**Two-arm dispensing cell for tissue laboratories**

**Who and why**
- Tissue-printing laboratories lay two materials in turn into one tank. By hand this is slow and uneven.
- They run the cell and repair it themselves.

**Product**
- A pair of six-axis collaborative robot arms, each with a dispenser that works a hand pipette.
- 1,500 pairs a year.

**Each arm**
- Carries 3 kg at the tool flange, dispenser included, 500 mm from the base axis.
- Turns at 180°/s in the first three axes and 360°/s in the wrist; repeats within ±0.1 mm.
- Turns at least 300° each way, the elbow 140°. With other tools, the last axis turns endlessly.
- Puts its needle on any point of the print bed, and lifts it straight up over the tank's rim.
- Gives a full dosing stroke within 2 s.

**Safety and service**
- If power fails at standstill, the arm holds its load and the flange sinks no more than 25 mm.
- No single electrical fault may drive the arm.
- A joint can be changed with hand tools within an hour.

**Limits**
- 48 V and 500 W for both arms.
- 38 kg for the pair without the tank; 12.5 kg for one arm, so that one person can lift it.
- Arms sealed to IP64.
- Feet within 1.6 m of table length.

**Must fit**
- Steel table, tapped M6 where needed.
- Glass tank 245 × 150 × 95 mm. Its bed is 190 × 110 mm, with the top 22 mm above the table.
- Tool flange to ISO 9409-1-50-4-M6, with 24 V at 0.6 A.
- A 5 ml repeating pipette, left uncut, about 280 mm tall with its needle. Its dosing lever moves 10 mm and needs up to 50 N. It must still be filled by hand.
- The cabinet's 8 mm cable: 48 V, earth and one data pair.

The designer's answer:

**What 3 kg asks of each joint**

I set 243.65 mm from shoulder to elbow, 213.25 mm on to wrist 1 and 85.35 mm more to the last axis. That makes 542 mm, so the arm reaches 500 mm with the elbow slightly bent.

With the arm level, the payload puts 3 × 9.81 × 0.542 = 16 Nm on the shoulder. The links add about 17 Nm by estimate, so it bears about 33 Nm. The elbow bears 3 × 9.81 × 0.299 = 8.8 Nm, and about 16 Nm with its links. Wrist 1 bears about 4.5 Nm.

**Three joint sizes**

One size for all six joints would save drawings. But a large gear and motor weigh 926 g and small ones 318 g. Large wrists would add 0.608 × 9.81 × (0.213 + 0.213 + 0.299) = 4.3 Nm at the elbow before any housing. So base and shoulder are large, the elbow medium and the wrists small.

| | Needs | Lasting | Peak |
|---|---|---|---|
| Shoulder | 33 Nm | 39 Nm | 56 Nm |
| Elbow | 16 Nm | 14 Nm | 28 Nm |
| Wrist 1 | 4.5 Nm | 8.9 Nm | 12 Nm |

The elbow is my compromise. With only the 0.7 kg dispenser it bears under 10 Nm, which it can hold all day. Three kilograms on a level forearm it can move but not hold without end. A large elbow cures this and must take its place before release, with 0.4 kg more gear and motor and a Ø90 barrel instead of Ø75. Barrel and rim are also 12 mm longer together, which sets the forearm out by as much; the shoulder's load, the arm's mass and the poses over the bed must then be worked out again.

**No play at half a metre**

A planetary gear with 3 arc minutes of play would let the flange move 0.47 mm at 542 mm. I use bought strain-wave gears of 101 to 1, with crossed roller bearings that carry the next link. Frameless motors sit on hollow shafts. The large one gives 0.56 × 101 = 57 Nm before losses, so the gear sets the lasting torque. At full speed the motors turn at 3,030 rpm, and in the wrist at 6,060.

The motor's disc has 1,080 lines. Read in quarters, that is 436,320 steps a joint turn, or 0.008 mm at 542 mm. A magnet ring on the output gives the absolute angle within one turn.

**Holding without power**

A spring-applied disc brake needs a magnet that lifts the whole spring force, 58 N in the large joint. Instead a pin rises between the four arms of a star on the motor shaft. Its coil spring gives at most 1.5 N, so a 2 N solenoid on the board holds it down.

The star slips between two dry bronze washers, which spares the gear when the pin catches. At a friction of 0.35 the large brake holds 2 × 0.35 × 58 N × 10.7 mm × 101 = 43.9 Nm. The others hold 21.9 and 9.4 Nm, each above its gravity load. The shaft turns 90° at most before an arm meets the pin, which is 0.9° at the joint. Added over shoulder, elbow and wrists, the flange sinks about 16 mm before the stars catch. The brakes then slip until they have stopped the falling arm.

**Standing high enough to leave the tank**

The needle ends 237 mm below the flange and 68 mm beside its axis. At the bed's far corner, lifted over the rim, wrist 1 must stand 404 mm out from the shoulder. On a bare table it would also stand 262 mm above the shoulder. That is 482 mm away, and the links span 457. A pedestal raises the arm 223 mm, which leaves 39 mm of height and 406 mm of distance.

Its column is a Ø70 tube with an 8 mm wall. Under 33 Nm it leans 33,000 × 150 / (69,000 × 761,000) = 0.00009 rad, or 0.05 mm at the flange. Stiffness sets its size; the stress is under 3 MPa. Unbolted, a stretched arm would tip its 350 × 200 mm foot plate, so four M6 screws hold each plate to the table.

**Joints that come off from outside**

Axial screws between links would need a flange wider than the barrel, or a key inside the next link. Here each link's spigot or output flange slides into a rim and is held by radial countersunk screws: ten M4, eight M3 or six M3. The large ones carry 56,000 / 39 / 10 = 144 N each. A dowel sets the angle.

A rubber ring covers the screws. On turning seams it lies on a PTFE band. Each cap's seam slopes, so that it passes above the side port.

**Four wires through an 8 mm hole**

The cabinet's cable brings only 48 V, earth and data, so the drives sit in the arm. Gathered in its base, they would send eighteen motor leads, with encoder and brake wires, through the first joint. I put a drive board in each joint, so only 48 V, ground and a data pair pass. At each of the first five joints, a wire guide on one side and a grommet or tie on the other hold the wires, which twist between them. The last axis has a slip ring. Every board fuses the next set.

A second controller on each drive board can cut the gate drivers and the brake coil. The dispenser's leads run outside in a loose conduit, so another tool needs no rewiring.

**A pipette beside the flange**

Hung under the flange, the pipette would need its full 280 mm plus a drive above it. Beside the flange it takes 237 mm. A bent plate carries a printed spine; two snap arms and a rubber pad hold the pipette uncut, and its filling lever stays open to a hand. A non-captive NEMA 17 stepper slides a screw of 2 mm lead, with 60 N lasting thrust at 10 mm/s. The finger rest lies on a ledge of the spine, which takes the dosing force.

The price is a stepper whose back stands 61 mm above the flange face. With the dispenser on, it can meet the wrist housings, and by estimate only about 250° of the last axis stays free on the worse arm.

**How the pieces are made**

- Housings (6,000 large, 3,000 medium and 9,000 small a year) and elbow pieces are gravity-cast in A356 round a sand core, which forms the room inside. Seats and rims are then milled.
- Caps are moulded in PP, parted on the sloping rim. Wire guides are moulded in PA6.
- Tubes, base and tool brackets and hubs are turned from 6061, output flanges from 7075 and motor shafts from 42CrMo4.
- Stars and washers are stamped from strip. Gaskets are die-cut, and rubber rings moulded.
- Spine and motor stand are printed in ABS, so they can follow a change of pipette without a mould. At 3,000 of each a year this is slow, so print time and the number of printers must be worked out before release.
- Gears, motors, bearings, seals, solenoids, slip rings and steppers are bought.

**Building and mending**

Each joint is built and tested alone: motor, shaft, gear and output from below, then brake, encoder and board from the cap side. The brake's slip is set with a shim. The pedestal is screwed down first. The base follows, then each link is plugged in and coupled; rings and caps close the arm. To change a joint, the operator takes off its cap, its neighbours' caps and the rings, unplugs the wires and undoes two rows of screws.

**Check against the brief**

- 3 kg at 500 mm: met for short moves, 16 Nm against the elbow's peak of 28; missed for a lasting hold with the forearm level (16 Nm against 14).
- Speed: met by the drives' ratings, 180 and 360°/s.
- ±0.1 mm: to be tested.
- Travel: met by the bare arm, 360° each way against 300° and 160° at the elbow against 140°, with the last axis endless; missed with the dispenser on, whose stepper and conduit stop the wrist sooner. Before release the stepper must move clear of the wrist housings, which makes the holder bulkier, and the conduit needs longer loops. These must be tried over the full travel, so that they neither catch on the arm nor hang into the tank.
- Needle over the whole bed and rim: met, 406 mm against 457 at the far corner.
- Dosing: met, 10 mm in 1 s of the 2 s allowed, 60 N against 50.
- Power failure: the load is held, but by this sum the 25 mm are missed with 3 kg at full reach. To the 16 mm comes the slip: without friction in the gear, the shoulder's shaft would turn 90 × 33 / (44 − 33) = 270° more, or 25 mm at the flange. That makes 41 mm, before elbow and wrists slip too. A moving arm slips further. More arms on the star would shorten the fall, but at full speed their gaps would pass before the pin could rise. Before release a spring-applied disc brake must therefore replace pin and star, in spite of its stronger magnet. Room and power for it must be found, and the sink tested.
- Single fault, IP64, one-hour change: to be tested.
- Power: 48 V met. Shoulder and elbow lifting 3 kg at full speed take about 155 W, or some 220 W with losses. With 17 W for the tool outlet and 5 W for six brake coils that makes 242 of each arm's 250 W. The boards, base joint and wrists aren't in this sum; their draw must be worked out, and the controller must keep the total under 250 W. The lift alone draws up to 4.6 A where the slow fuse behind the base joint is rated at 3 A, so such lifts must be short. Acceleration must be limited and tested.
- Mass: met as drawn, 34.2 of 38 kg for the pair and 11 of 12.5 kg an arm, partly estimated; the large elbow and the disc brakes must still be added.
- Table length: met, 1,408 of 1,600 mm over the foot plates.
- Fits: met for the table's M6 threads (7 mm engaged), the ISO flange (four M6 on Ø50, recess Ø31.5), 24 V at 0.6 A (14.4 W out of 16.8 W through the slip ring), the 8 mm cable, the tank with its bed's top at 14 + 8 = 22 mm, and the pipette, which stays uncut and is filled by hand.

None of the changes due before release is in the model yet: it still has the medium elbow, the pin and star, the stepper where it can meet the wrist housings, and the conduit with its shorter loops.

Two more weak spots remain. A full turn twists the wrists' wires by an estimated 4,290° a metre against the 4,410 they bear, the shoulder's by 3,290° against 3,440 and the base's by 2,810° against 2,990, so this needs a life test. There are no hard stops, so the controller must prevent overwinding of wires and conduit. As the magnet rings read alike on every turn, its count of turns must outlast a power cut.

design.py (build123d, millimetres) builds the pieces and their assembly, and ends with product, the parts list, where each made piece names the folder of its shop programs. Part 1 of 4:

FILE: design.py
import math
from collections import defaultdict
from dataclasses import dataclass
from functools import cache
from types import SimpleNamespace

from build123d import *


# ---------------------------------------------------------------- axes
SHOULDER_HEIGHT = 151.9
SHOULDER_OFFSET = 119.85
UPPER_ARM = 243.65
ELBOW_OFFSET = 92.85
FOREARM = 213.25
WRIST_OFFSET = 85.35
FLANGE_OFFSET = 81.9
RATIO = 101  # 200 teeth inside 202, the rigid spline turns
JOINT_TRAVEL = 360  # each way from upright
ELBOW_TRAVEL = 160  # the module itself turns 360 each way, but beyond this wrist 1 meets the shoulder
PAYLOAD_KG = 3
STANDS = {"right": (465, 0, 0), "left": (-463, -48, 180)}  # x, y, heading of the cable slot
POSES = {"right": (84.5, -37, -108.5, 107.5, 104, 170), "left": (104, -44, -69.5, 163.5, 86, 182)}
AXES = ("base", "shoulder", "elbow", "wrist 1", "wrist 2", "wrist 3")
SHOW = [
    ("left", 0.8, 4, 16, -35, -26, 4, -19, 0), ("left", 0.5, 4, 2, -37, -42, 4, -19, 7), ("left", 1, 4, 7, -49, -49, 4, -39, 10),
    ("left", 0.4, 4, 23, -45, -30, 4, -39, 10), ("left", 0.9, -26, 50, -53, -11, 20, -65, 10),
    ("right", 0.6, -3, 15, 14, 47, -14, -40, 0), ("right", 0.9, 30, 12, -1, 29, -14, -15, 0), ("right", 0.5, 30, -3, -4, 10, -14, -15, 7),
    ("right", 1, 31, -9, 11, 19, -14, 0, 10), ("right", 0.4, 31, 4, 14, 35, -14, 0, 10)]
PRINTING = (2, 8)

# ---------------------------------------------------------------- fits and threads
SLIP = 0.02  # on the diameter of a pilot, H7/g6
SPIGOT_PLAY = 0.07
GLUE = 0.04  # on the diameter of a bonded seat
TIGHT = 0.025  # on the diameter of a ground press fit
DOWEL_GRIP = 0.02  # a hole that alone holds its dowel is reamed this much under size
LEAD = 0.5  # lead-in chamfer
BREAK = 0.3  # broken edge
REAM_STOCK, REAM_SHORT = 0.1, 0.5  # a blind reamed hole stays this much smaller, over this length at its floor
PITCH = {2: 0.4, 2.5: 0.45, 3: 0.5, 4: 0.7, 6: 1.0, 8: 0.5}
CLEAR = {2: 2.4, 2.5: 2.9, 3: 3.4, 4: 4.5, 6: 6.6}
CAP_HEAD = {2: (3.8, 1.5), 2.5: (4.5, 2), 3: (5.5, 2.5), 4: (7, 3), 6: (10, 5)}  # ISO 4762: head, key
BUTTON_HEAD = {2.5: (4.7, 1.4, 1.5), 3: (5.7, 1.65, 2), 4: (7.6, 2.2, 2.5), 6: (10.5, 3.3, 4)}  # ISO 7380: head, height, key
SUNK_HEAD = {3: 5.6, 4: 7.5, 6: 13.44}  # DIN 965 six-lobe; M6: ISO 10642
SUNK_LAND = {3: 0.35, 4: 0.45, 6: 0}  # the cylinder above the head's cone
NUT = {4: (7, 3.2), 6: (10, 5.2)}  # ISO 4032: flats, height
BEARINGS = {"6803": (17, 26, 5), "6703": (17, 23, 4), "6701": (12, 18, 4)}

# ---------------------------------------------------------------- joint modules
# A module's origin is where its axis (z, toward the cap) meets the axis of its side port (x).
WALL = 3
CROTCH_BLEND = 4
SEAM_GAP = 0.2
SEAM_STEP = 0.6  # the slide ring laps the housing by this much
SLIDE_RING_T = 0.5
SLIDE_RING_ARC = 358
KEY_PIN, KEY_PROUD, KEY_SLOT = (3, 8), 2.5, 3.03  # a radial dowel in each spigot clocks it in a slot of its rim
GASKET_T, GASKET_GAP, GASKET_W = 1.5, 1, 3.1
RING_FREE = 0.978  # a rubber ring's free bore, as a share of its bed
CAP_WALL = 2
CAP_BEAD = [(0.6, 0), (0.5, 1.6), (-0.7, 2.6)]  # radius over the barrel's, height over the rim
CAP_CROWN = [(0.3, 0), (0.6, 0.2), (1, 0.4), (1.6, 0.58), (2.7, 0.73), (4.5, 0.85), (7, 0.93), (10.5, 0.98), (15, 1)]  # inset, share of the rise
WELL_FLOOR, WELL_WALL = 1.5, 1.3
# From the motor's rear end upward all three sizes are alike
WINDING_TOP, END_WINDING, AIR_GAP, SLOTS, POLES = -5.5, 4, 0.5, 18, 16
BARREL_WALL = 3.5
GEAR_THREAD, INNER_RING_THREAD = 8, 7.5
BULKHEAD = (-4, 4)
LIP_D = 21
PRELOAD_WASHER = (21.4, 25.6, 1.4)
LEAD_ANGLE, LEAD_NOTCH, LEAD_LUG_TOP = -20, (10, 3), -2.5  # the winding's lug enters a notch in the bulkhead: width, length between its centres
SHAFT_D, SHAFT_BORE, SHAFT_SHOULDER_D, SHAFT_TOP = 17.01, 13.2, 19, 13.4
SEAL_TRACK_D, SHAFT_FLAT, WASHER_FLAT = 16.95, 7.9, 7.95  # the front bearing passes the track freely; the flat drives the friction washers
CAM_SEAT_D, CAM_SEAT = 16, 8
SHAFT_SEAL, TUBE_SEAL = (17, 23, 3), (12, 16, 3)
TUBE_BORE, TUBE_SEAT_D, TUBE_END_D, TUBE_TOP = 10, 12, 11.5, 29.5
TUBE_LEAD = (1.2, 20)  # opens the seal's lip: length, angle
CIRCLIP_T, GROOVE_D, GROOVE_W = 1, 16.2, 1.1  # DIN 471 17 x 1
FRICTION_WASHER, BRAKE_WAVE, BRAKE_SHIM = (17.2, 25, 0.5), (17.2, 24, 1.4), (17.1, 24, 0.3)
BRAKE_WAVE_TURNS = (3, 0.2)  # count, strip
BRAKE_WAVE_FREE = 4.2  # 0.1 of height is under 4 % of its force; the shim is picked from 0.3 to 0.7 at the slip test, and takes up what rings and grooves stray
WAVE_T, WAVE_BITE = 0.3, 0.15  # wave springs: strip, and how far they are drawn into what they press on
STAR_Z, STAR_T, STAR_BORE, STAR_ROOT, STAR_TIP, STAR_ARM, STAR_ARMS = 6, 1, 17.2, 13, 18.2, 5, 4
BRAKE_BOTTOM, BRAKE_WAVE_Z = STAR_Z - FRICTION_WASHER[2], STAR_Z + STAR_T + FRICTION_WASHER[2]
BRAKE_TOP = BRAKE_WAVE_Z + BRAKE_WAVE[2] + BRAKE_SHIM[2]
PIN_AT, PIN_D, PIN_L, PIN_Z, PIN_STROKE, PIN_PLAY = (19.5, 135), 6, 7.7, -2.5, 2.5, 0.05  # released, its top lies 0.8 under the star; lifted, 0.7 over it
PIN_FOOT = (5.6, 0.8)  # passes the unreamed end of the hole and stands on its floor: diameter, length
PIN_BOSS_D, PIN_BOSS_TOP, STAR_ROOM_R = 11.5, 10, 18.7  # the boss backs the pin past the star, so a blow cannot cock it
PIN_POCKET = (3.6, 6.5)
PIN_SPRING = (3.4, 0.3, 12.5)  # outside, wire, free length: 0.9 N lifted, 1.5 N pushed down
SOLENOID_D, SOLENOID_L, SOLENOID_OHMS, PLUNGER_D, PLUNGER_HOLE, ARMATURE = 13, 14, 100, 2, 3.5, (6, 4, 9)  # armature: diameter, from, to
HUB_Z, HUB_D, HUB_FLANGE_D, HUB_WEB_BORE, HUB_SHOULDER_D = 10.4, 21, 26, 14, 16.4
TUBE_BEARING_Z = SHAFT_TOP + 1
BOARD_Z, BOARD_T, BOARD_BORE = 19, 1.6, 14
BOARD_TOP = BOARD_Z + BOARD_T
DISC_D, DISC_T, DISC_LINES = 31, 0.6, 1080
READER_LPI, READER_ANGLE, READER_H, READER_GAP = 318, 90, 1.05, 0.75
DISC_Z = BOARD_Z - READER_H - READER_GAP - DISC_T
TRACK_R = DISC_LINES / READER_LPI * 25.4 / math.tau
NOTCH_Y = (-13, 0)  # where the wires pass the board
HEAVY_SOCKETS, LIGHT_SOCKETS = ((20, 21), (23.5, 3.5), (24, -15)), ((11, 17), (16.8, -1.8), (15.5, -14.3))  # Micro-Fit for the bus and JST VH for the motor; JST XA
MAGNET_Z, MAGNET_BORE, MAGNET_D, MAGNET_T, MAGNET_READER_R = 22.4, 14, 22, 3.5, 10  # the reader lies under the ring, just inside its rim
MAGNET_HUB_D, MAGNET_HUB_TOP, MAGNET_LIP_D = 22, TUBE_TOP + 0.8, 10.2
MAGNET_KEY, MAGNET_KEY_Z, MAGNET_KEY_ANGLE, MAGNET_SLOT = (2, 6), 27.7, 70, 2.03  # a radial dowel, bonded in the hub, in a slot of the cable tube
MAGNET_SLOT_DEPTH = TUBE_TOP - MAGNET_KEY_Z + MAGNET_KEY[0] / 2 + BREAK
SET_SCREW, SET_SCREW_ANGLE = (2, 5), MAGNET_KEY_ANGLE + 180  # 0.04 N m: it only keeps the hub from lifting
POST_D, RIB_W, STANDOFF_STUD = 6.6, 7, 6
SLIP_RING_Z, SLIP_RING_TOP, O_RING = 4, 34, (8.5, 1)
TUBE_BUSH = (8, 6, 15, 1)  # lines the tube's lower mouth: bore, length, flange, its thickness
GUIDE_Z, GUIDE_T, GUIDE_W, GUIDE_WALL = 31, 2.5, 4, 1.2  # the bridge that grips the wires on the axis, over the upper mouth
GUIDE_TOP, GUIDE_COLLAR, GUIDE_WRAP = GUIDE_Z + GUIDE_T, 4, 1.5  # over their closed collars its sleeves are cut back for the cap, to this far past their axes
GUIDE_H, GUIDE_LEAN = GUIDE_TOP - BOARD_TOP, 0.14  # the sleeves' height, and their draft over it
DRAFT, SHUT_OFF = 0.6, 4  # the reliefs lean more, since the mould's halves shut on each other there
EYE_L, EYE_MOUTH_D, SLIT_MOUTH_W, EYE_HEADROOM = 2, 5, 2.4, 5.5  # the eye stands as high as the wires' bend under the cap allows
WIRE_GROMMET = (4, 6, 0.8)  # grips the wires in a keyhole beside the board's notch: neck, flange, its thickness


@dataclass(frozen=True)
class Size:
    """One size of joint module."""
    name: str
    r: float  # barrel
    end: float  # z of the barrel's output end
    port: float  # x of the port's face
    rim: float  # length of a coupling's rim
    spigot_r: float
    coupling: tuple  # radial screws: count, thread, length
    seam: tuple  # plane under the cap: z on the axis, slope
    crown: tuple  # plane on the cap: z on the axis, slope
    posts: tuple  # angles of the cap screws
    screw: float  # thread of the inner screws
    standoff: float
    gear: int
    gear_r: float
    shoulder: float  # z where the gear seats
    brim: float
    ring_w: float
    race_r: float
    pitch_r: float
    spline: tuple  # rigid spline: radius, z, width
    gear_screws: tuple  # count, radius, length
    flange_screws: tuple
    flange_t: float
    plate_t: float
    hub_r: float
    front_bearing: str
    stator_r: float
    gap_r: float
    rotor_bore: float
    motor_nm: tuple  # lasting, peak
    motor_amps: float  # lasting
    torque: tuple  # at the joint: lasting, peak
    speed: float
    brake_n: float  # on two dry bronze faces, friction 0.35 to 0.45, the star slips at 78 to 100 % of the joint's peak torque
    preload_n: float  # on the motor's bearings: a fifth more than the wave generator's thrust at peak torque
    fuse: float  # slow, before the wires to the next joint
    lead_length: float
    eye_d: float  # of the wire guide, a little under its bundle
    slit_w: float  # at the eye, under its thinnest wire
    guide_posts: tuple  # the two standoffs that carry it
    guide_knee: tuple  # takes its second arm round the plugs

    port_r = property(lambda m: m.r - 0.8)
    ring_r = property(lambda m: m.r - 0.4)
    rim_r = property(lambda m: m.r - 1.9)
    screw_z = property(lambda m: -m.coupling[1] - 1.2)  # the coupling's screws and dowel, from the rim's face
    slot_depth = property(lambda m: KEY_PIN[0] / 2 + BREAK - m.screw_z)
    post_r = property(lambda m: m.r - 8)
    board_r = property(lambda m: m.r - 4)
    notch_x = property(lambda m: m.r - (14 if m.heavy else 11))
    notch_y = property(lambda m: (NOTCH_Y[0], NOTCH_Y[1] + 4 * m.heavy))
    grommet_at = property(lambda m: (m.r - 8, m.notch_y[1] + 1.3))
    standoff_flats = property(lambda m: m.screw + 2.5)
    standoff_corners = property(lambda m: m.standoff_flats / math.cos(math.radians(30)))
    guide_bore = property(lambda m: m.standoff_corners / 2 - 0.08)
    eye_top = property(lambda m: m.crown[0] - CAP_WALL - EYE_HEADROOM)
    heavy = property(lambda m: m.motor_amps > 3)
    plate_r = property(lambda m: m.stator_r + m.plate_t)
    plate_top = property(lambda m: m.shoulder + m.plate_t)
    front_bearing_z = property(lambda m: m.plate_top - BEARINGS[m.front_bearing][2])
    seal_z = property(lambda m: m.front_bearing_z - 1 - SHAFT_SEAL[2])
    stack = property(lambda m: (m.plate_top + 1 + END_WINDING, WINDING_TOP - END_WINDING))
    ring_z = property(lambda m: m.shoulder - m.brim - m.ring_w)
    cam_z = property(lambda m: m.spline[1] + 0.5)
    shaft_z = property(lambda m: m.cam_z + TUBE_SEAL[2] + 0.5)
    flange_z = property(lambda m: m.spline[1] - m.flange_t)
    seat_z = property(lambda m: m.end - SEAM_GAP)  # face of the rim that takes the output flange
    depth = property(lambda m: m.seat_z - m.flange_z)
    well_z = property(lambda m: BOARD_TOP + m.standoff)
    wire_z = property(lambda m: m.crown[0] - CAP_WALL - 3)
    sockets = property(lambda m: dict(zip(("tube", "port", "motor"), HEAVY_SOCKETS if m.heavy else LIGHT_SOCKETS)))


LARGE = Size("Large", r=45, end=-58, port=SHOULDER_OFFSET - 58 - SEAM_GAP, rim=9.6, spigot_r=39, coupling=(10, 4, 10),
             seam=(28.3, 0.385), crown=(48, 0.08), posts=(60, 180, 300), screw=3, standoff=18,
             gear=17, gear_r=40, shoulder=-37, brim=3, ring_w=15, race_r=31.5, pitch_r=21.6, spline=(30, -65.5, 6.5),
             gear_screws=(8, 37, 25), flange_screws=(12, 27, 16), flange_t=5, plate_t=2.5, hub_r=16, front_bearing="6803",
             stator_r=30, gap_r=21.5, rotor_bore=33, motor_nm=(0.56, 1.6), motor_amps=4, torque=(39, 56), speed=180, brake_n=58, preload_n=80, fuse=3, lead_length=62,
             eye_d=2.35, slit_w=0.7, guide_posts=(180, 300), guide_knee=(5, -20))
MEDIUM = Size("Medium", r=37.5, end=-48, port=50, rim=7.6, spigot_r=32.5, coupling=(8, 3, 8),
              seam=(25, 0.36), crown=(42.5, 0.06), posts=(60, 180, 300), screw=3, standoff=15,
              gear=14, gear_r=34, shoulder=-31, brim=2.5, ring_w=11.5, race_r=26.5, pitch_r=17.8, spline=(25, -54, 6),
              gear_screws=(6, 31, 20), flange_screws=(8, 22, 16), flange_t=4, plate_t=2.5, hub_r=15.5, front_bearing="6803",
              stator_r=25, gap_r=17.5, rotor_bore=26, motor_nm=(0.26, 0.75), motor_amps=2.4, torque=(14, 28), speed=180, brake_n=29, preload_n=50, fuse=2, lead_length=56,
              eye_d=2.3, slit_w=0.8, guide_posts=(180, 300), guide_knee=(5, -20))
SMALL = Size("Small", r=32, end=-41, port=WRIST_OFFSET - 41 - SEAM_GAP, rim=7.6, spigot_r=27, coupling=(6, 3, 8),
             seam=(25.5, 0.27), crown=(42, 0.04), posts=(20, 200), screw=2.5, standoff=15,
             gear=11, gear_r=28.5, shoulder=-25.5, brim=2, ring_w=11, race_r=22, pitch_r=14, spline=(20, -47, 5),
             gear_screws=(6, 26, 20), flange_screws=(6, 17.5, 12), flange_t=3.5, plate_t=2, hub_r=12.9, front_bearing="6703",
             stator_r=21, gap_r=14.5, rotor_bore=22, motor_nm=(0.13, 0.38), motor_amps=2, torque=(8.9, 12), speed=360, brake_n=12.4, preload_n=27, fuse=1.5, lead_length=50,
             eye_d=1.8, slit_w=0.6, guide_posts=(200, 20), guide_knee=(9, 9))
SIZES = (LARGE, MEDIUM, SMALL)

# ---------------------------------------------------------------- links
BASE_R, BASE_DRUM, BASE_NECK = 64, 22, 75
BASE_SEAT = SHOULDER_HEIGHT + LARGE.seat_z
BASE_FLOOR, BASE_RECESS_R, BASE_ROOM_R = (12, 19), 47, 37
BASE_PCD, BASE_WELL_D, BASE_WELL_Z = 110, 11, 20
BASE_RELIEF = (60, 6, 29.5)  # radius, diameter, floor: takes the feather edge off each well
DOWEL_D, DOWEL_L, DOWEL_HOLE, DOWEL_SLOT = 5, 12, 5.03, 7  # the base lifts off its dowels, from a hole and a slot
EARTH_AT, EARTH_LUG_T = (18, -26), 0.8
CABLE_D, CABLE_SLOT, CABLE_SLOT_X = 8, (12, 11), 43.5
CABLE_HOLE = (24, 14)  # x, diameter
SADDLE_X, SADDLE_W, SADDLE_T, SADDLE_SCREWS, SADDLE_BITE = 42, 7, 1, 18, 0.25  # clamps the jacket to a ledge in the recess
LEDGE_R, LEDGE_Z = 38, (CABLE_SLOT[1] + CABLE_D) / 2 + SADDLE_T
GROMMET_X, GROMMET_COLLAR = (50, 63), (15, 6)
FILTER_SIZE, FILTER_X, FILTER_HOLES = (40, 44), -4, (30, 34)
SPACER = (3.2, 6, 3)
UPPER_TUBE_R, UPPER_TUBE_BORES = 32.5, (29.5, 26.5)
UPPER_TUBE_L = UPPER_ARM - LARGE.port - MEDIUM.port
FOREARM_TUBE_R, FOREARM_TUBE_BORE = 27, 21.5
ELBOW_SEATS = (ELBOW_OFFSET + MEDIUM.seat_z, 47.5)  # z toward the joint, x toward the forearm
ELBOW_WALL = 5.2
FOREARM_TUBE_L = FOREARM - ELBOW_SEATS[1] - SMALL.port
FLARE_LAND, FLARE_BLEND = 2, 6
TOOL_SEAT = FLANGE_OFFSET + SMALL.seat_z
TOOL_R, TOOL_PCD, TOOL_RECESS, TOOL_PIN, TOOL_THREAD = 31.5, 50, (31.5, 6), (6, 6), 8  # ISO 9409-1-50-4-M6
TOOL_GROOVE_Z = 6.5
TOOL_FLOOR, TOOL_ROOM_R, TOOL_BOARD_R, TOOL_BOARD_FLAT, TOOL_BOARD_SCREW, TOOL_BOARD_THREAD = 14, 25, 24, -17, 20, 6.3
SOCKET_Z, SOCKET_FLAT = 21, (29, 15)  # distance of the flat, its height

# ---------------------------------------------------------------- pedestal
PAD_D, PAD_H = 30, 8
PLATE, PLATE_X = (350, 200, 15), -110
PAD_SPOTS = [(x, y) for x in (-12, 220) for y in (-85, 85)]
FLANGE_T, FOOT_R, FOOT_PCD = 25, 70, 120
COLUMN_R, COLUMN_L, COLUMN_NECK = 35, 146, 4  # the foot flange blends into the column
COLUMN_BORE_R, COLUMN_SPIGOT = 27, (32, 10)
PLATE_TOP = PAD_H + PLATE[2]
TABLE_SCREW = (6, 30)  # through plate and pad into a tapped steel table
TABLE_Z = TABLE_SCREW[1] - PLATE_TOP  # the table's face, over the screws' tips; all heights count from it
MOUNT_Z = PLATE_TOP + 2 * FLANGE_T + COLUMN_NECK + COLUMN_L
TANK, TANK_WALL, TANK_FLOOR, TANK_AT = (245, 150, 95), 6, 14, (2, -60)

# ---------------------------------------------------------------- dispenser, from the middle of the tool flange
BRACKET_T, BRACKET_R, BRACKET_W, BRACKET_X, BRACKET_DROP, BRACKET_BEND = 6, 32, 43, 33, 80, 9
BRACKET_BOLTS = [(y, z) for y in (-7, 7) for z in (-36, -56)]
BRACKET_PEGS = (-24, -70)  # locate the spine on the bracket
BACKING, BACKING_Z = (22, 29, 2), -46  # spreads the four screws' force over the spine's floor
CENTRING_H, CENTRING_STUB, TOOL_DOWEL = 4, (12, 5), (6, 8)  # key the bracket to the ISO 9409-1 flange
TOOL_DOWEL_PROUD, TOOL_DOWEL_HOLE = 3, (6.05, 3.4)  # the dowel is captive between two blind holes
PRINT_PLAY = 0.2
CORE_W, SIDE_T = 28, 6
BODY_X, BODY_Z = (44, 87), (-135, -5)
SPINE_RIM_X, SPINE_LIP_X, SPINE_PAD_Z = 57, 36.5, -75
HOLDER_WALL, BOSS_W = 2.5, 7
SPINE_FLOOR = BRACKET_X + BRACKET_T + HOLDER_WALL
ARM_X, ARM_Z, EAR_X, EAR_Z = 129, (-23, -17), (110, 117), 5
SIDE_X, STAND_SCREW, PEG_AT = 49.5, (123, -1), (95, -11)
SPINE_SCREWS = {-1: (-11, -97, -122), 1: (-11, -64, -95, -129.5)}
STAND_SCREWS = {-1: [STAND_SCREW], 1: [STAND_SCREW, PEG_AT]}
SIDE_SCREWS = {side: [(SIDE_X, z) for z in SPINE_SCREWS[side]] + STAND_SCREWS[side] for side in (-1, 1)}
SIDE_HOLE, SIDE_PILOT, SIDE_PILOT_L = 3.2, 2.4, 9
PEG_D, PEG_L = 4, 3
CLIP_Z, CLIP_HOOK, CRADLE_PLAY = (-120, -102), (84.5, 10.4), 0.05  # two arms of the spine snap round the grip, and the side plates lock them
CLAMP_PAD, CLAMP_PAD_Z, CLAMP_SQUEEZE = (14, 18, 3), -82, 0.6  # rubber in the spine's bed presses the pipette against the hooks and the stand with about 50 N
STEPPER_X, STEPPER_W, STEPPER_HOLES, STEPPER_PILOT = 107, 42, 31, (22, 2)  # NEMA 17
STEPPER_Z, STEPPER_L = 35, 26
NECK_D, NECK_BLEND, STAND_X, STAND_FLANGE_T = 27, 4, 90, 8
LEAD_SCREW_D, LEAD_SCREW_LEAD, LEAD_SCREW_STUD = 5, 2, (3, 6)  # it slides through the stepper, whose rotor carries the nut
LEAD_NUT, LEAD_NUT_Z = (12, 14), 2
STEPPER_STUB = (3, 5)  # the screw's end, over the stepper's back
PUSHER_D, PUSHER_Z, DOSE_STROKE = 10, (-30, 14), 10
PUSHER_PIN, CROSS_PIN_Z, TAPPET_HOLE = (3, 16), 0, (3.1, 13)  # one dowel lies across, in a slot of the stand; a second is the tappet
THUMB_SCREW, THUMB_HEAD, THUMB_Z = (3, 5), (6, 8), -26.5

# ---------------------------------------------------------------- repeating pipette and its tip, as sold
PIPETTE_SECTIONS = [  # z, back, front, half width, radius of the back's and of the front's edges
    (-160, 53, 85, 13.5, 4, 4), (-135, 54.5, 84.5, 13, 6, 5), (-105, 57, 85, 12, 8, 6), (-70, 58, 85, 11.5, 8, 6),
    (-40, 57, 85, 12, 9, 6), (-10, 55, 88, 13.5, 11, 8), (15, 55, 89, 14, 11, 9), (46, 57, 84, 12, 10, 9)]
PIPETTE_CROWN, PIPETTE_EDGE, PIPETTE_SEAM = (53, -13, 56), 5, (70, 0.4)  # the crown's centre and radius
NOSE_Z, GRIP_X = PIPETTE_SECTIONS[0][0], PIPETTE_SECTIONS[3][1]
REST_X, REST_Z, REST_W = 47.5, (-27, -17), 12  # the finger rest lies on a ledge of the spine, which takes the dosing force
PADDLE_X, PADDLE_W, PADDLE_NECK = 86, 16, 5
DOSING_X, DOSING_Z, FILLING_X, FILLING_Z = 113, (-47, -36), 102, (-71, -62)
DIAL_X, DIAL_Z, DIAL_D, DIAL_T, DIAL_FLUTES, DIAL_WINDOW = 78, 12, 31, 4, 36, 22
NEEDLE_X, TIP_D, TIP_Z, NEEDLE_Z = 68, 14, (-180, -112), -237
# The filling lever carries the rack and the piston. The dosing lever's pawl rides on a cover, which leaves the rack free to be drawn up,
# and drops into the teeth for the end of each stroke. The dial's eccentric shifts the cover: 1 to 5 teeth of 0.1 ml a stroke
PIPETTE_WALL, PIPETTE_PLAY = 2, 0.05
TOOTH, TOOTH_DEPTH, TEETH, FIRST_TOOTH = 0.88, 1, 50, -55
FILL_STROKE, DIAL_THROW, PRIMED = TEETH * TOOTH, 2 * TOOTH, 3 * TOOTH  # the first stroke has filled the needle
RACK_X, RACK_W = (65, 70), 6
CARRIAGE_D, CARRIAGE_Z = 8, (TIP_Z[1] + PIPETTE_WALL + FILL_STROKE, DOSING_Z[0] - DOSE_STROKE - PIPETTE_WALL)
SLIDER_X, SLIDER_W, SLIDER_TOP = (73, 82.5), 7, -30
SHELVES = (TIP_Z[1], CARRIAGE_Z[1], SLIDER_TOP, -8)  # undersides of the cross walls that guide and stop the slides
STEM_X, STEM_D, STEM_COLLAR = 75, 3, 1.5
LEVER_SPRING, PAWL_SPRING = (5.5, 0.5), (2.5, 0.2)  # outside, wire; they are 25 and 6 long when free
LEVER_SPRING_Z, PAWL_SPRING_X, PAWL_SPRING_Z = (SHELVES[2] + PIPETTE_WALL, SHELVES[3] - STEM_COLLAR), (77, 81.5), -42
PAWL_AT, PAWL_W, PAWL_AXLE, PAWL_SWING = (76, -37), 3, 2, 10
PAWL = [(-5, -9), (1, -7.5, -1), (1, -3), (2, -1), (2, 2, -1.5), (-2, 2, -1.5), (-2, -6)]  # from its axle
COVER_X, COVER_W, COVER_Z, YOKE = (70.05, 71), 8, -51, (18, 14)
ARBOR_D, ARBOR_X, ECCENTRIC_D = 4, (62, 86), 10
DETENT, DETENT_T = [(-9, 0), (-7, 0), (-1, 1.6), (0, 3), (1, 1.6), (7, 0), (9, 0)], 0.3  # a leaf on the top wall presses into the dial's flutes
TIP_BORE, TIP_COLLAR, TIP_SPOUT = 12, (15.2, 2), (2.5, 4)
SOCKET_WALL, SOCKET_FINGERS = 1.2, 16  # four fingers latch under the tip's collar
PISTON_ROD, PISTON_NECK, PISTON_HEAD, PISTON_GRIP = 5, (4.2, 3), 4, 0.09

# ---------------------------------------------------------------- wiring
BUS = (("+48V", "red"), ("GND", "black"), ("A", "white"), ("B", "black"))
FUSED_BUS = (("ONWARD>+48V", "red"), *BUS[1:])  # from behind one board's fuse to the next board
PHASES = (("U", "yellow"), ("V", "green"), ("W", "blue"))
TOOL_LINES = (("AI2", "white"), ("AI3", "brown"), ("DI1", "green"), ("DI0", "yellow"), ("+24V", "grey"), ("DO1", "pink"), ("DO0", "blue"), ("GND", "red"))
# To each joint: AWG of supply and of bus pair, lasting amps, free length between its two holds, which takes the twist
WIRE_SETS = ((22, 26, 3, 250), (24, 24, 2.4, 192), (22, 22, 1.5, 225), (24, 24, 1, 320), (28, 28, 0.8, 145), (28, 28, 0.6, 145))
# On the axis alone, a full turn twists the base's set by 2,810 degrees a metre, the shoulder's by 3,290 and the wrists' by 4,290; their wires bear 2,990, 3,440 and 4,410
TAILS = {"tube": {LARGE: 39, MEDIUM: 28, SMALL: 28}, "port": {LARGE: 36, MEDIUM: 32, SMALL: 27}}  # from each hold to its plug
SLACK_LOOPS = {LARGE: [(39, 18, 8), (39, 24, -4), (39, 15, -14), (39, 3, -10)], SMALL: [(27, -9, 11), (27, -18, 2), (28, -14, -9), (28, -4, -8)]}  # in the port
FILTER_TIE, TIE_SLOT, FILTER_TAIL, FILTER_FUSE = (-4, 16), (3.2, 1.4), 60, 4
GROMMET_BORES = {"Arm grommet": 2.3, "Wrist grommet": 1.8}
TOOL_AMPS = (0.35, 0.6)  # at 48 V, at 24 V
ARM_CABLE = (360, 12, 66, 85)  # free lengths: to the table, in the jacket behind the saddle, to the filter, to the earth screw, which goes taut last
SLIP_RING_LEADS, STEPPER_LEADS = (27, 125), (8.3, 25)
SOCKET_LEADS = 70  # they reach 45 over the tool bracket's rim to take their housing, which is plugged from above
CONDUIT_D, TIE_W, TIE_T, TIE_TAIL = 16, 3.6, 1, 25
SLEEVE_X, SLEEVE_D, SLEEVE_L, SLEEVE_END = 75.5, 18, 14, (3, 4)  # the conduit's rubber end: its mouth, size, and the bore and length that grip the leads
TONGUE_W, TONGUE_T, STEPPER_SOCKET = 8, 1.5, (2, 12, 5)  # JST PH socket
CONDUIT_Z, CONDUIT_BEND = STEPPER_Z + STEPPER_L - SLEEVE_D / 2, (36, 26, 57)
WRIST_TIE, ELBOW_TIE = (-38.4, 215, 42), (44, -125, 56)  # along the link, angle round it, distance of the conduit
CONDUITS = {  # from the stepper in a bow of slack to the wrist tie, on to the elbow tie, on to the table
    "right": ([(92, 95, 388), (112, 58, 370), (148, 55, 356), (178, 82, 351)], [(255, 92, 395), (292, 86, 455)],
              [(375, 74, 526), (450, 85, 502), (520, 110, 445), (555, 130, 390), (555, 150, 310), (525, 150, 215), (460, 140, 160), (385, 100, 115), (295, 60, 85), (235, 20, 30), (270, 10, 12),
               (330, 90, 15), (385, 140, 35), (430, 180, 60), (440, 240, 10)]),
    "left": ([(16, 23, 430), (-10, 49, 430), (-42, 39, 430), (-55, -5, 434)], [(-117, -40, 370), (-145, -52, 305), (-190, -65, 280), (-238, -70, 315), (-246, -68, 420)],
             [(-330, -50, 482), (-400, -15, 425), (-460, 15, 415), (-530, 10, 405), (-562, 5, 355), (-580, 10, 290), (-605, 80, 120), (-620, 200, 10)])}

UP = (Align.CENTER, Align.CENTER, Align.MIN)
DOWN = (Align.CENTER, Align.CENTER, Align.MAX)
FLIP = Rot(180, 0, 0)
ALONG_X = Rot(0, 90, 0)


# ================================================================ features
def contour(profile):
    """The closed path (point, centre of the arc that leads to it or None) through corners (r, z), (r, z, chamfer) or (r, z, -radius)."""
    path = []
    for before, corner, after in zip(profile[-1:] + profile[:-1], profile, profile[1:] + profile[:1]):
        p = Vector(*corner[:2])
        if len(corner) == 2:
            path.append((p, None))
            continue
        a, b, size = (Vector(*before[:2]) - p).normalized(), (Vector(*after[:2]) - p).normalized(), corner[2]
        half = math.radians(a.get_angle(b)) / 2
        reach = size if size > 0 else -size / math.tan(half)
        path += [(p + a * reach, None), (p + b * reach, None if size > 0 else p - (a + b).normalized() * size / math.sin(half))]
    return path


def section(profile, plane=Plane.XZ):
    """The sketch inside such corners."""
    path = contour(profile)
    with BuildSketch(plane) as sketch:
        with BuildLine():
            for (a, _), (b, centre) in zip(path[-1:] + path[:-1], path):
                if centre is None:
                    Line(a, b)
                else:
                    ThreePointArc(a, centre + (a + b - centre * 2).normalized() * (a - centre).length, b)
        make_face()
    return sketch.sketch


def polar(radius, angle, z=0):
    return (radius * math.cos(math.radians(angle)), radius * math.sin(math.radians(angle)), z)


def bolt_circle(count, radius, z, start=None):
    start = 180 / count if start is None else start
    return [Pos(*polar(radius, start + 360 * k / count, z)) for k in range(count)]


def drill(places, d, depth):
    with Locations(*places):
        Cylinder(d / 2, depth, align=DOWN, mode=Mode.SUBTRACT)


def drill_blind(place, d, depth):
    """A hole that ends in the drill's point."""
    add(place * turned([(0, 0), (d / 2, 0), (d / 2, -depth), (0, -depth - 0.3 * d)]), mode=Mode.SUBTRACT)


def core_depth(d, depth):
    return depth + 2 * PITCH[d]


def tap(places, d, depth):
    drill(places, d - PITCH[d], core_depth(d, depth))
    drill(places, d, depth)


def countersink(places, d, depth, run_out=1):
    """Seats for heads whose tops lie at places; the cone runs on past the head's land."""
    radius, edges = SUNK_HEAD[d] / 2 + run_out, [place * Pos(0, 0, run_out - SUNK_LAND[d]) for place in places]
    drill(places, CLEAR[d], depth)
    with Locations(*edges):
        Cone(d / 2, radius, radius - d / 2, align=DOWN, mode=Mode.SUBTRACT)


def ring(bore, outside, width, z=0):
    with BuildPart() as part:
        with BuildSketch(Plane.XY.offset(z)):
            Circle(outside / 2)
            Circle(bore / 2, mode=Mode.SUBTRACT)
        extrude(amount=width)
    return part.part


# ---------------------------------------------------------------- the coupling: a spigot in a rim, screwed radially
HEAD_SUNK = 0.2  # M3 is tightened to 0.8 N m and M4 to 1.9: 85 MPa on the cast seats


def coupling_screws(m, seat=Location(), radius=None):
    """Places of a coupling's screws; the seat is the middle of the rim's face, z pointing out of it."""
    count = m.coupling[0]
    return [seat * Rot(0, 0, (k + 0.5) * 360 / count) * Pos(radius or m.rim_r - HEAD_SUNK, 0, m.screw_z) * ALONG_X for k in range(count)]


def key_hole(m, seat):
    """Where the dowel enters the spigot, midway between two screws."""
    return seat * Pos(m.spigot_r, 0, m.screw_z) * ALONG_X


def rim_bore(m):
    return [(0, -m.depth), (m.spigot_r, -m.depth), (m.spigot_r, -LEAD), (m.spigot_r + LEAD, 0), (0, 0)]


def pierce_rim(m, seat):
    """Seats of the screws and slot for the dowel."""
    countersink(coupling_screws(m, seat), m.coupling[1], m.rim_r - m.spigot_r + 1)
    with Locations(seat * Pos((m.rim_r + m.spigot_r) / 2, 0, 0)):
        Box(m.rim_r - m.spigot_r + 1, KEY_SLOT, m.slot_depth, align=DOWN, mode=Mode.SUBTRACT)


def cut_rim(m, seat):
    revolve(section(rim_bore(m), Plane(seat * Rot(90, 0, 0))), seat.z_axis, mode=Mode.SUBTRACT)
    pierce_rim(m, seat)


def port_seat(m):
    return Pos(m.port, 0, 0) * ALONG_X


def sloping(z, slope):
    return Plane((0, 0, z), x_dir=(1, 0, slope), z_dir=(-slope, 0, 1))


def oval(radius, z, slope):
    """Where a sloping plane cuts an upright cylinder."""
    with BuildSketch(sloping(z, slope)) as sketch:
        Ellipse(radius * math.hypot(1, slope), radius)
    return sketch.sketch


def posts(m, z):
    return [Pos(*polar(m.post_r, angle, z)) for angle in m.posts]


def brake_pin_at(z):
    return Pos(*polar(*PIN_AT, z))


def lead_notch(m, z):
    """The inner and the outer centre of the notch for the motor's leads."""
    return [Rot(0, 0, LEAD_ANGLE) * Pos(m.stator_r - 0.5 + out, 0, z) for out in (0, LEAD_NOTCH[1])]


def gear_screws(m, z):
    return [place * FLIP for place in bolt_circle(*m.gear_screws[:2], z)]


def flange_screws(m, z):
    return [place * FLIP for place in bolt_circle(*m.flange_screws[:2], z, 0)]


# ================================================================ housings and covers
@cache
def housing_skin(m, stock=0):
    """Barrel and side port, blended; with stock on the three open faces it is the casting's outside."""
    with BuildPart() as skin:
        with Locations(Pos(0, 0, m.end - stock) * Rot(0, 0, 180)):
            Cylinder(m.r, 2 * m.r - m.end, align=UP)
        with Locations(ALONG_X):
            Cylinder(m.port_r, m.port + stock, align=UP)
        fillet(skin.edges().filter_by(GeomType.BSPLINE), CROTCH_BLEND)
        split(bisect_by=sloping(m.seam[0] + stock, m.seam[1]), keep=Keep.BOTTOM)
    return skin.part


@cache
def housing_room(m, reach=1):
    """The cored room round the motor's barrel, open to cap and port"""
    floor = m.shoulder + 12
    barrel = m.stator_r + BARREL_WALL
    with BuildPart() as room:
        with Locations(Pos(0, 0, floor - 1) * Rot(0, 0, 180)):
            Cylinder(m.r - WALL, m.r + 8 + reach - floor, align=UP)
        with Locations(ALONG_X):
            Cylinder(m.spigot_r - 1.5, m.port + reach, align=UP)
        revolve(section([(0, m.end), (m.r - 1, m.end), (m.r - 1, floor, -1.5), (barrel, floor, -2), (barrel, BULKHEAD[1], -1), (0, BULKHEAD[1])]), Axis.Z, mode=Mode.SUBTRACT)
        for angle in m.posts:  # ribs that tie the posts to the wall
            with BuildSketch(Plane.XY.offset(floor - 2)):
                with Locations(Rot(0, 0, angle) * Pos(m.post_r + 1.5, 0)):
                    RectangleRounded(POST_D + 3.4, RIB_W, 1.5)
            extrude(amount=min(BOARD_Z - 1, m.seam[0] + m.seam[1] * polar(m.r, angle)[0] - 1) - floor + 2, mode=Mode.SUBTRACT)
        with BuildSketch(Plane.XY.offset(floor - 2)):  # and to the barrel
            for angle in m.posts:
                with Locations(Rot(0, 0, angle) * Pos(barrel, 0)):
                    Rectangle(4, RIB_W)
        extrude(amount=BULKHEAD[1] - floor, mode=Mode.SUBTRACT)
        with Locations(brake_pin_at(PIN_BOSS_TOP)):
            Cylinder(PIN_BOSS_D / 2, PIN_BOSS_TOP - floor + 2, align=DOWN, mode=Mode.SUBTRACT)
    return room.part


def housing_bores(m):
    """Radius and end z of each bore, from the output end inward: gear, bearing plate, stator, winding, bearing, lip"""
    _, outside, width = BEARINGS["6803"]
    return [(m.gear_r, m.shoulder), (m.plate_r, m.plate_top), (m.stator_r, m.stack[1]), (m.stator_r - 1, BULKHEAD[0]),
            (outside / 2, BULKHEAD[0] + width + PRELOAD_WASHER[2]), (LIP_D / 2, BULKHEAD[1] + 1)]


SEATS = {0: "gear", 1: "bearing plate", 2: "stator", 4: "rear bearing"}  # the bores that fit, each with a lead-in


def housing(m):
    steps, z = [(0, m.end)], m.end
    for k, (radius, to) in enumerate(housing_bores(m)):
        steps += ([(radius + LEAD, z), (radius, z + LEAD)] if k in SEATS else [(radius, z)]) + [(radius, to)]
        z = to
    with BuildPart() as part:
        add(housing_skin(m))
        add(housing_room(m), mode=Mode.SUBTRACT)
        with Locations(*posts(m, BULKHEAD[1])):
            Cylinder(POST_D / 2, BOARD_Z - BULKHEAD[1], align=UP)
        revolve(section(steps + [(0, z)]), Axis.Z, mode=Mode.SUBTRACT)
        add(ring(2 * m.rim_r - 0.1, 3 * m.r, SEAM_STEP, m.end), mode=Mode.SUBTRACT)
        add(port_seat(m) * ring(2 * m.rim_r, 2 * m.r, m.rim, -m.rim), mode=Mode.SUBTRACT)
        cut_rim(m, port_seat(m))
        tap(gear_screws(m, m.shoulder), m.screw, GEAR_THREAD)
        tap(posts(m, BOARD_Z), m.screw, STANDOFF_STUD + 1)
        drill([brake_pin_at(PIN_BOSS_TOP)], PIN_D - REAM_STOCK, PIN_BOSS_TOP - PIN_Z)
        drill([brake_pin_at(PIN_BOSS_TOP)], PIN_D, PIN_BOSS_TOP - PIN_Z - REAM_SHORT)
        with Locations(brake_pin_at(PIN_BOSS_TOP)):
            Cone(PIN_D / 2, PIN_D / 2 + LEAD, LEAD, align=DOWN, mode=Mode.SUBTRACT)
        drill([Pos(0, 0, PIN_BOSS_TOP)], 2 * STAR_ROOM_R, PIN_BOSS_TOP - BULKHEAD[1])
        with BuildSketch(Plane(lead_notch(m, BULKHEAD[0] - 1)[0])):
            with Locations((LEAD_NOTCH[1] / 2, 0)):
                SlotCenterToCenter(LEAD_NOTCH[1], LEAD_NOTCH[0])
        extrude(amount=BULKHEAD[1] - BULKHEAD[0] + 1, mode=Mode.SUBTRACT)
    return part.part


@cache
def cap_crown(m, wall=0):
    """The cap's outside, or with a wall its inside: ovals that pass from the seam's slope to the crown's."""
    start = m.seam[0] + (-1 if wall else GASKET_GAP + 1)
    with BuildPart() as crown:
        loft([oval(m.r - wall - inset, start + (m.crown[0] - wall - start) * share, m.seam[1] + (m.crown[1] - m.seam[1]) * share) for inset, share in CAP_CROWN])
        if not wall:
            loft([oval(m.r + out, m.seam[0] + GASKET_GAP + up, m.seam[1]) for out, up in CAP_BEAD], ruled=True)
    return crown.part


def cap_wells(m, wall=0):
    """The screw wells, or with a wall the bosses round them."""
    radius = BUTTON_HEAD[m.screw][0] / 2 + 0.3 + wall
    with BuildPart() as wells:
        with Locations(*posts(m, m.well_z + (0 if wall else WELL_FLOOR))):
            Cone(radius, radius + 0.4, 15, align=UP)
    return wells.part


def cap_room(m):
    with BuildPart() as room:
        add(cap_crown(m, CAP_WALL))
        add(cap_wells(m, WELL_WALL), mode=Mode.SUBTRACT)
        with Locations(*posts(m, m.well_z)):
            Cylinder(CLEAR[m.screw] / 2, WELL_FLOOR, align=UP)
            Cone(m.screw + 0.7, m.screw + 0.5, 8, align=DOWN)  # room for the standoff
    return room.part


def cap(m):
    with BuildPart() as part:
        add(cap_crown(m))
        add(cap_wells(m), mode=Mode.SUBTRACT)
        add(cap_room(m), mode=Mode.SUBTRACT)
    return part.part


def gasket(m):
    stretch = math.hypot(1, m.seam[1])
    with BuildPart() as part:
        with BuildSketch():
            Ellipse(m.r * stretch, m.r)
            Ellipse((m.r - GASKET_W) * stretch, m.r - GASKET_W, mode=Mode.SUBTRACT)
        extrude(amount=GASKET_T)
    return part.part


def seam_width(m):
    return m.rim + SEAM_GAP + SEAM_STEP - 0.1


def flat_ring(m):
    return ring(2 * RING_FREE * (m.rim_r + SLIDE_RING_T), 2 * m.r - 0.5, seam_width(m))


def tube_ring(m):
    return ring(2 * RING_FREE * m.rim_r, 2 * m.ring_r, m.rim)


def slide_ring(m):
    with BuildPart() as part:
        with BuildSketch(Plane.XZ):
            with Locations((m.rim_r, 0)):
                Rectangle(SLIDE_RING_T, seam_width(m), align=(Align.MIN, Align.MIN))
        revolve(axis=Axis.Z, revolution_arc=SLIDE_RING_ARC)
    return part.part


def make_large_housing(): return housing(LARGE)
def make_medium_housing(): return housing(MEDIUM)
def make_small_housing(): return housing(SMALL)
def make_large_cap(): return cap(LARGE)
def make_medium_cap(): return cap(MEDIUM)
def make_small_cap(): return cap(SMALL)
def make_large_gasket(): return gasket(LARGE)
def make_medium_gasket(): return gasket(MEDIUM)
def make_small_gasket(): return gasket(SMALL)
def make_large_flat_ring(): return flat_ring(LARGE)
def make_medium_flat_ring(): return flat_ring(MEDIUM)
def make_small_flat_ring(): return flat_ring(SMALL)
def make_large_tube_ring(): return tube_ring(LARGE)
def make_medium_tube_ring(): return tube_ring(MEDIUM)
def make_small_tube_ring(): return tube_ring(SMALL)
def make_large_slide_ring(): return slide_ring(LARGE)
def make_medium_slide_ring(): return slide_ring(MEDIUM)
def make_small_slide_ring(): return slide_ring(SMALL)


# ================================================================ inside the modules
def turned(profile):
    with BuildPart() as part:
        revolve(section(profile), Axis.Z)
    return part.part


def output_flange_profile(m):
    outside, recess, top, bore = m.spigot_r - SPIGOT_PLAY / 2, m.spline[0], m.seat_z - 0.9, TUBE_END_D / 2
    return [(bore, m.flange_z, BREAK), (outside, m.flange_z, LEAD), (outside, top, BREAK), (recess, top, LEAD), (recess, m.spline[1]), (bore, m.spline[1])]


def output_flange(m):
    with BuildPart() as part:
        revolve(section(output_flange_profile(m)), Axis.Z)
        drill(flange_screws(m, m.flange_z), CLEAR[m.screw], m.flange_t)
        drill(coupling_screws(m, Pos(0, 0, m.seat_z), m.spigot_r), m.coupling[1], m.spigot_r - m.spline[0] + 1)
        drill([key_hole(m, Pos(0, 0, m.seat_z))], KEY_PIN[0] - DOWEL_GRIP, m.spigot_r - m.spline[0] + 1)
    return part.part


def cable_tube_profile(m):
    """One diameter, without a step, passes the seal and carries the pilot bearing and the magnet hub, which seats on its end."""
    bore, end, seat, (lead, angle) = TUBE_BORE / 2, (TUBE_END_D - GLUE) / 2, (TUBE_SEAT_D - SLIP) / 2, TUBE_LEAD
    return [(bore, m.flange_z, BREAK), (end, m.flange_z, 0.2), (end, m.spline[1]), (seat, m.spline[1]),
            (seat, TUBE_TOP - lead), (seat - lead * math.tan(math.radians(angle)), TUBE_TOP), (bore, TUBE_TOP, 0.15)]

def cable_tube(m):
    """A thimble covers its slot while it passes the seal."""
    with BuildPart() as part:
        revolve(section(cable_tube_profile(m)), Axis.Z)
        with Locations(Rot(0, 0, MAGNET_KEY_ANGLE) * Pos(0, 0, TUBE_TOP)):
            Box(TUBE_SEAT_D, MAGNET_SLOT, MAGNET_SLOT_DEPTH, align=(Align.MIN, Align.CENTER, Align.MAX), mode=Mode.SUBTRACT)
    return part.part


def magnet_hub_profile():
    bore, spigot, outside, lip, shoulder = TUBE_SEAT_D / 2, (MAGNET_BORE - GLUE) / 2, MAGNET_HUB_D / 2, MAGNET_LIP_D / 2, MAGNET_Z + MAGNET_T
    return [(bore, MAGNET_Z, BREAK), (spigot, MAGNET_Z, BREAK), (spigot, shoulder), (outside, shoulder, BREAK), (outside, MAGNET_HUB_TOP, BREAK),
            (lip, MAGNET_HUB_TOP, BREAK), (lip, TUBE_TOP), (bore, TUBE_TOP)]


def on_magnet_hub(angle, radius=MAGNET_HUB_D / 2):
    return Rot(0, 0, angle) * Pos(radius, 0, MAGNET_KEY_Z) * ALONG_X


def make_magnet_hub():
    """It comes off for a change of board. Its lip gives the magnet ring its height again, and its dowel its angle, within 0.3 degrees."""
    with BuildPart() as part:
        revolve(section(magnet_hub_profile()), Axis.Z)
        drill([on_magnet_hub(SET_SCREW_ANGLE)], SET_SCREW[0], MAGNET_HUB_D / 2)
        drill([on_magnet_hub(MAGNET_KEY_ANGLE)], MAGNET_KEY[0] + GLUE, MAGNET_HUB_D / 2)
    return part.part


def motor_shaft_profile(m, stock=0):
    bore, cam, track, journal, shoulder = SHAFT_BORE / 2, (CAM_SEAT_D + TIGHT) / 2 + stock, SEAL_TRACK_D / 2, SHAFT_D / 2 + stock, SHAFT_SHOULDER_D / 2
    seat, collar = (m.rotor_bore - GLUE) / 2 + stock, m.rotor_bore / 2 + 1
    low, high = m.stack
    ramp = [] if stock else [(track, m.front_bearing_z - LEAD), (journal, m.front_bearing_z)]
    return [(bore, m.shaft_z, BREAK), (cam, m.shaft_z, BREAK), (cam, m.shaft_z + CAM_SEAT), (journal if stock else track, m.shaft_z + CAM_SEAT, 0.25), *ramp, (journal, m.plate_top),
            (shoulder, m.plate_top), (shoulder, low - 2), (collar, low - 2, BREAK), (collar, low), (seat, low), (seat, high, LEAD), (shoulder, high),
            (shoulder, BULKHEAD[0]), (journal, BULKHEAD[0]), (journal, SHAFT_TOP, BREAK), (bore, SHAFT_TOP, BREAK)]


SHAFT_GROOVES = (BRAKE_BOTTOM - CIRCLIP_T, BRAKE_TOP + CIRCLIP_T - GROOVE_W)  # the spring holds each circlip on its groove's outer flank


def motor_shaft(m):
    with BuildPart() as part:
        revolve(section(motor_shaft_profile(m)), Axis.Z)
        for z in SHAFT_GROOVES:
            add(ring(GROOVE_D, SHAFT_SHOULDER_D, GROOVE_W, z), mode=Mode.SUBTRACT)
        with Locations((0, -SHAFT_FLAT, BULKHEAD[1])):
            Box(SHAFT_D, 1, SHAFT_TOP, align=(Align.CENTER, Align.MAX, Align.MIN), mode=Mode.SUBTRACT)
    return part.part


def bearing_plate_profile(m):
    seal, seat, lip, outside, seal_top = SHAFT_SEAL[1] / 2, (BEARINGS[m.front_bearing][1] + SLIP) / 2, LIP_D / 2, m.plate_r - SLIP / 2, m.seal_z + SHAFT_SEAL[2]
    return [(seal, m.seal_z, BREAK), (m.hub_r, m.seal_z, BREAK), (m.hub_r, m.shoulder), (outside, m.shoulder), (outside, m.plate_top, BREAK),
            (seat, m.plate_top, BREAK), (seat, m.front_bearing_z), (lip, m.front_bearing_z), (lip, seal_top), (seal, seal_top)]


def encoder_hub_profile():
    """Its web sits square on the shaft's end, and carries the pilot bearing's outer ring."""
    bore, seat, top = (SHAFT_D + SLIP) / 2, (BEARINGS["6701"][1] + SLIP) / 2, TUBE_BEARING_Z + BEARINGS["6701"][2]
    web, shoulder, relief = HUB_WEB_BORE / 2, HUB_SHOULDER_D / 2, TUBE_BEARING_Z - 0.3
    return [(bore, HUB_Z, BREAK), (HUB_D / 2, HUB_Z, BREAK), (HUB_D / 2, DISC_Z - 2.5), (HUB_FLANGE_D / 2, DISC_Z - 2.5), (HUB_FLANGE_D / 2, DISC_Z),
            ((HUB_D - SLIP) / 2, DISC_Z), ((HUB_D - SLIP) / 2, top, BREAK), (seat, top, BREAK), (seat, TUBE_BEARING_Z),
            (shoulder, TUBE_BEARING_Z), (shoulder, relief), (web, relief), (web, SHAFT_TOP), (bore, SHAFT_TOP)]


def brake_pin_profile(stock=0):
    """Hardened, and ground where it slides. The top edge is left square, so that the star's arm catches on it and doesn't knock it down."""
    pocket, foot, outside = PIN_POCKET[0] / 2, PIN_FOOT[0] / 2, (PIN_D - PIN_PLAY) / 2 + stock
    return [(pocket, 0, BREAK), (foot, 0, 0.15), (foot, PIN_FOOT[1]), (outside, PIN_FOOT[1] + outside - foot), (outside, PIN_L, 0.1 + stock), (0, PIN_L), (0, PIN_POCKET[1]), (pocket, PIN_POCKET[1])]


def friction_washer_bore():
    with BuildSketch() as sketch:
        Circle(FRICTION_WASHER[0] / 2)
        split(bisect_by=Plane.XZ.offset(WASHER_FLAT), keep=Keep.BOTTOM)
    return sketch.sketch


def make_friction_washer():
    with BuildPart() as part:
        Cylinder(FRICTION_WASHER[1] / 2, FRICTION_WASHER[2], align=UP)
        extrude(friction_washer_bore(), FRICTION_WASHER[2], mode=Mode.SUBTRACT)
    return part.part


def star_outline():
    with BuildSketch() as sketch:
        with PolarLocations(0, STAR_ARMS):
            Rectangle(STAR_TIP + 1, STAR_ARM, align=(Align.MIN, Align.CENTER))
        Circle(STAR_TIP, mode=Mode.INTERSECT)
        Circle(STAR_ROOT)
        fillet([v for v in sketch.vertices() if min(abs(v.X), abs(v.Y)) > 1], 0.8)
    return sketch.sketch


def make_brake_star():
    with BuildPart() as part:
        extrude(star_outline(), STAR_T)
        Hole(STAR_BORE / 2)
    return part.part


def drive_board(m):
    with BuildPart() as part:
        with BuildSketch():
            Circle(m.board_r)
            with Locations((m.notch_x, sum(m.notch_y) / 2)):
                RectangleRounded(20, m.notch_y[1] - m.notch_y[0], 2, align=(Align.MIN, Align.CENTER), mode=Mode.SUBTRACT)
            with Locations(m.grommet_at):
                Circle(WIRE_GROMMET[0] / 2, mode=Mode.SUBTRACT)
        extrude(amount=BOARD_T)
        Hole(BOARD_BORE / 2)
        drill(posts(m, BOARD_T), m.screw + 0.2, BOARD_T)
        drill([brake_pin_at(BOARD_T)], PLUNGER_HOLE, BOARD_T)
    return part.part


def guide_turret(m):
    with BuildPart() as turret:
        with Locations((0, 0, GUIDE_TOP)):
            Cone(EYE_MOUTH_D / 2 + GUIDE_WALL, m.eye_d / 2 + GUIDE_WALL, m.eye_top - GUIDE_TOP, align=UP)
    return turret.part


def guide_passage(m):
    """Funnel and eye, and the flared slit through which the wires are snapped in one by one, the thinner first."""
    eye, reach, mouth, height = m.eye_d / 2, EYE_MOUTH_D, SLIT_MOUTH_W / 2, m.eye_top - GUIDE_Z
    throat = m.slit_w / 2 + height * math.tan(math.radians(DRAFT))
    root = throat - (mouth - throat) * eye / (reach - eye)
    with BuildPart() as passage:
        revolve(section([(0, GUIDE_Z), (EYE_MOUTH_D / 2, GUIDE_Z), (eye, m.eye_top - EYE_L), (eye, m.eye_top), (0, m.eye_top)]), Axis.Z)
        with BuildSketch(Plane.XY.offset(GUIDE_Z).rotated((0, 0, m.guide_posts[0] - 90))):
            Polygon((0, -root), (reach, -mouth), (reach, mouth), (0, root), align=None)
        extrude(amount=height, taper=DRAFT)
    return passage.part


def guide_feet(m):
    return [Rot(0, 0, angle) * Pos(m.post_r, 0, BOARD_TOP) for angle in m.guide_posts]


def guide_sockets(m):
    """The sleeves' bores, tightest at their collars, and their reliefs."""
    with BuildPart() as sockets:
        with Locations(*guide_feet(m)):
            Cone(m.guide_bore, m.guide_bore + GUIDE_LEAN, GUIDE_H, align=UP)
        for foot in guide_feet(m):
            with BuildSketch(Plane(foot).offset(GUIDE_H)):
                with Locations((GUIDE_WRAP, 0)):
                    Rectangle(POST_D, 2 * POST_D, align=(Align.MIN, Align.CENTER))
            extrude(amount=GUIDE_COLLAR - GUIDE_H, taper=SHUT_OFF)
    return sockets.part


def wire_guide(m):
    """A bridge on two standoffs: the round collars of its sleeves grip their corners at whatever angle they have tightened, and the cap keeps it from coming off.
    Its eye grips the wires, so they stand still over the turning tube, and no twist reaches their plug."""
    first, second = (polar(m.post_r, angle) for angle in m.guide_posts)
    with BuildPart() as part:
        with BuildSketch(Plane.XY.offset(GUIDE_Z)):
            with BuildLine():
                FilletPolyline(first, (0, 0), m.guide_knee, second, radius=GUIDE_W)
                offset(amount=GUIDE_W / 2)
            make_face()
            Circle(EYE_MOUTH_D / 2 + GUIDE_WALL)
        extrude(amount=GUIDE_T)
        add(guide_turret(m))
        add(guide_passage(m), mode=Mode.SUBTRACT)
        with Locations(*guide_feet(m)):
            Cone(m.guide_bore + GUIDE_WALL - GUIDE_LEAN, m.guide_bore + GUIDE_WALL, GUIDE_H, align=UP)
        add(guide_sockets(m), mode=Mode.SUBTRACT)
    return part.part


def wire_grommet(bore):
    neck, flange, lip = WIRE_GROMMET[0] / 2 + 0.05, WIRE_GROMMET[1] / 2, WIRE_GROMMET[2]
    return turned([(bore / 2, -lip, -BREAK), (flange, -lip, -BREAK), (flange, 0), (neck, 0), (neck, BOARD_T), (flange, BOARD_T), (flange, BOARD_T + lip, -BREAK), (bore / 2, BOARD_T + lip, -BREAK)])


def make_tube_bush():
    bore, length, flange, thickness = TUBE_BUSH
    seat = TUBE_BORE / 2 + 0.03
    return turned([(bore / 2, -thickness, -1), (flange / 2, -thickness, -0.5), (flange / 2, 0), (seat, 0), (seat, length - thickness, BREAK), (bore / 2, length - thickness, -0.5)])


def make_large_wire_guide(): return wire_guide(LARGE)
def make_medium_wire_guide(): return wire_guide(MEDIUM)
def make_small_wire_guide(): return wire_guide(SMALL)
def make_large_output_flange(): return output_flange(LARGE)
def make_medium_output_flange(): return output_flange(MEDIUM)
def make_small_output_flange(): return output_flange(SMALL)
def make_large_cable_tube(): return cable_tube(LARGE)
def make_medium_cable_tube(): return cable_tube(MEDIUM)
def make_small_cable_tube(): return cable_tube(SMALL)
def make_large_motor_shaft(): return motor_shaft(LARGE)
def make_medium_motor_shaft(): return motor_shaft(MEDIUM)
def make_small_motor_shaft(): return motor_shaft(SMALL)
def make_large_bearing_plate(): return turned(bearing_plate_profile(LARGE))
def make_medium_bearing_plate(): return turned(bearing_plate_profile(MEDIUM))
def make_small_bearing_plate(): return turned(bearing_plate_profile(SMALL))
def make_large_drive_board(): return drive_board(LARGE)
def make_medium_drive_board(): return drive_board(MEDIUM)
def make_small_drive_board(): return drive_board(SMALL)
def make_encoder_hub(): return turned(encoder_hub_profile())
def make_brake_pin(): return turned(brake_pin_profile())
def make_brake_spring(): return ring(PIN_SPRING[0] - 2 * PIN_SPRING[1], PIN_SPRING[0], PIN_POCKET[1])


# ---------------------------------------------------------------- bought for the modules
def stator_slots(m, z, inset=0):
    inner, outer = m.gap_r + 1 + inset, m.stator_r - 2.2 - inset
    half = [radius * math.pi / SLOTS - 0.075 * m.gap_r - inset for radius in (inner, outer)]
    with BuildSketch(Plane.XY.offset(z)) as sketch:
        with PolarLocations(0, SLOTS):
            Polygon((inner, -half[0]), (outer, -half[1]), (outer, half[1]), (inner, half[0]), align=None)
    return sketch.sketch


def stator(m):
    low, high = m.stack
    with BuildPart() as part:
        revolve(section([(m.gap_r, low), (m.stator_r - GLUE / 2, low), (m.stator_r - GLUE / 2, high, BREAK), (m.gap_r, high)]), Axis.Z)
        extrude(stator_slots(m, low), high - low, mode=Mode.SUBTRACT)
    return part.part
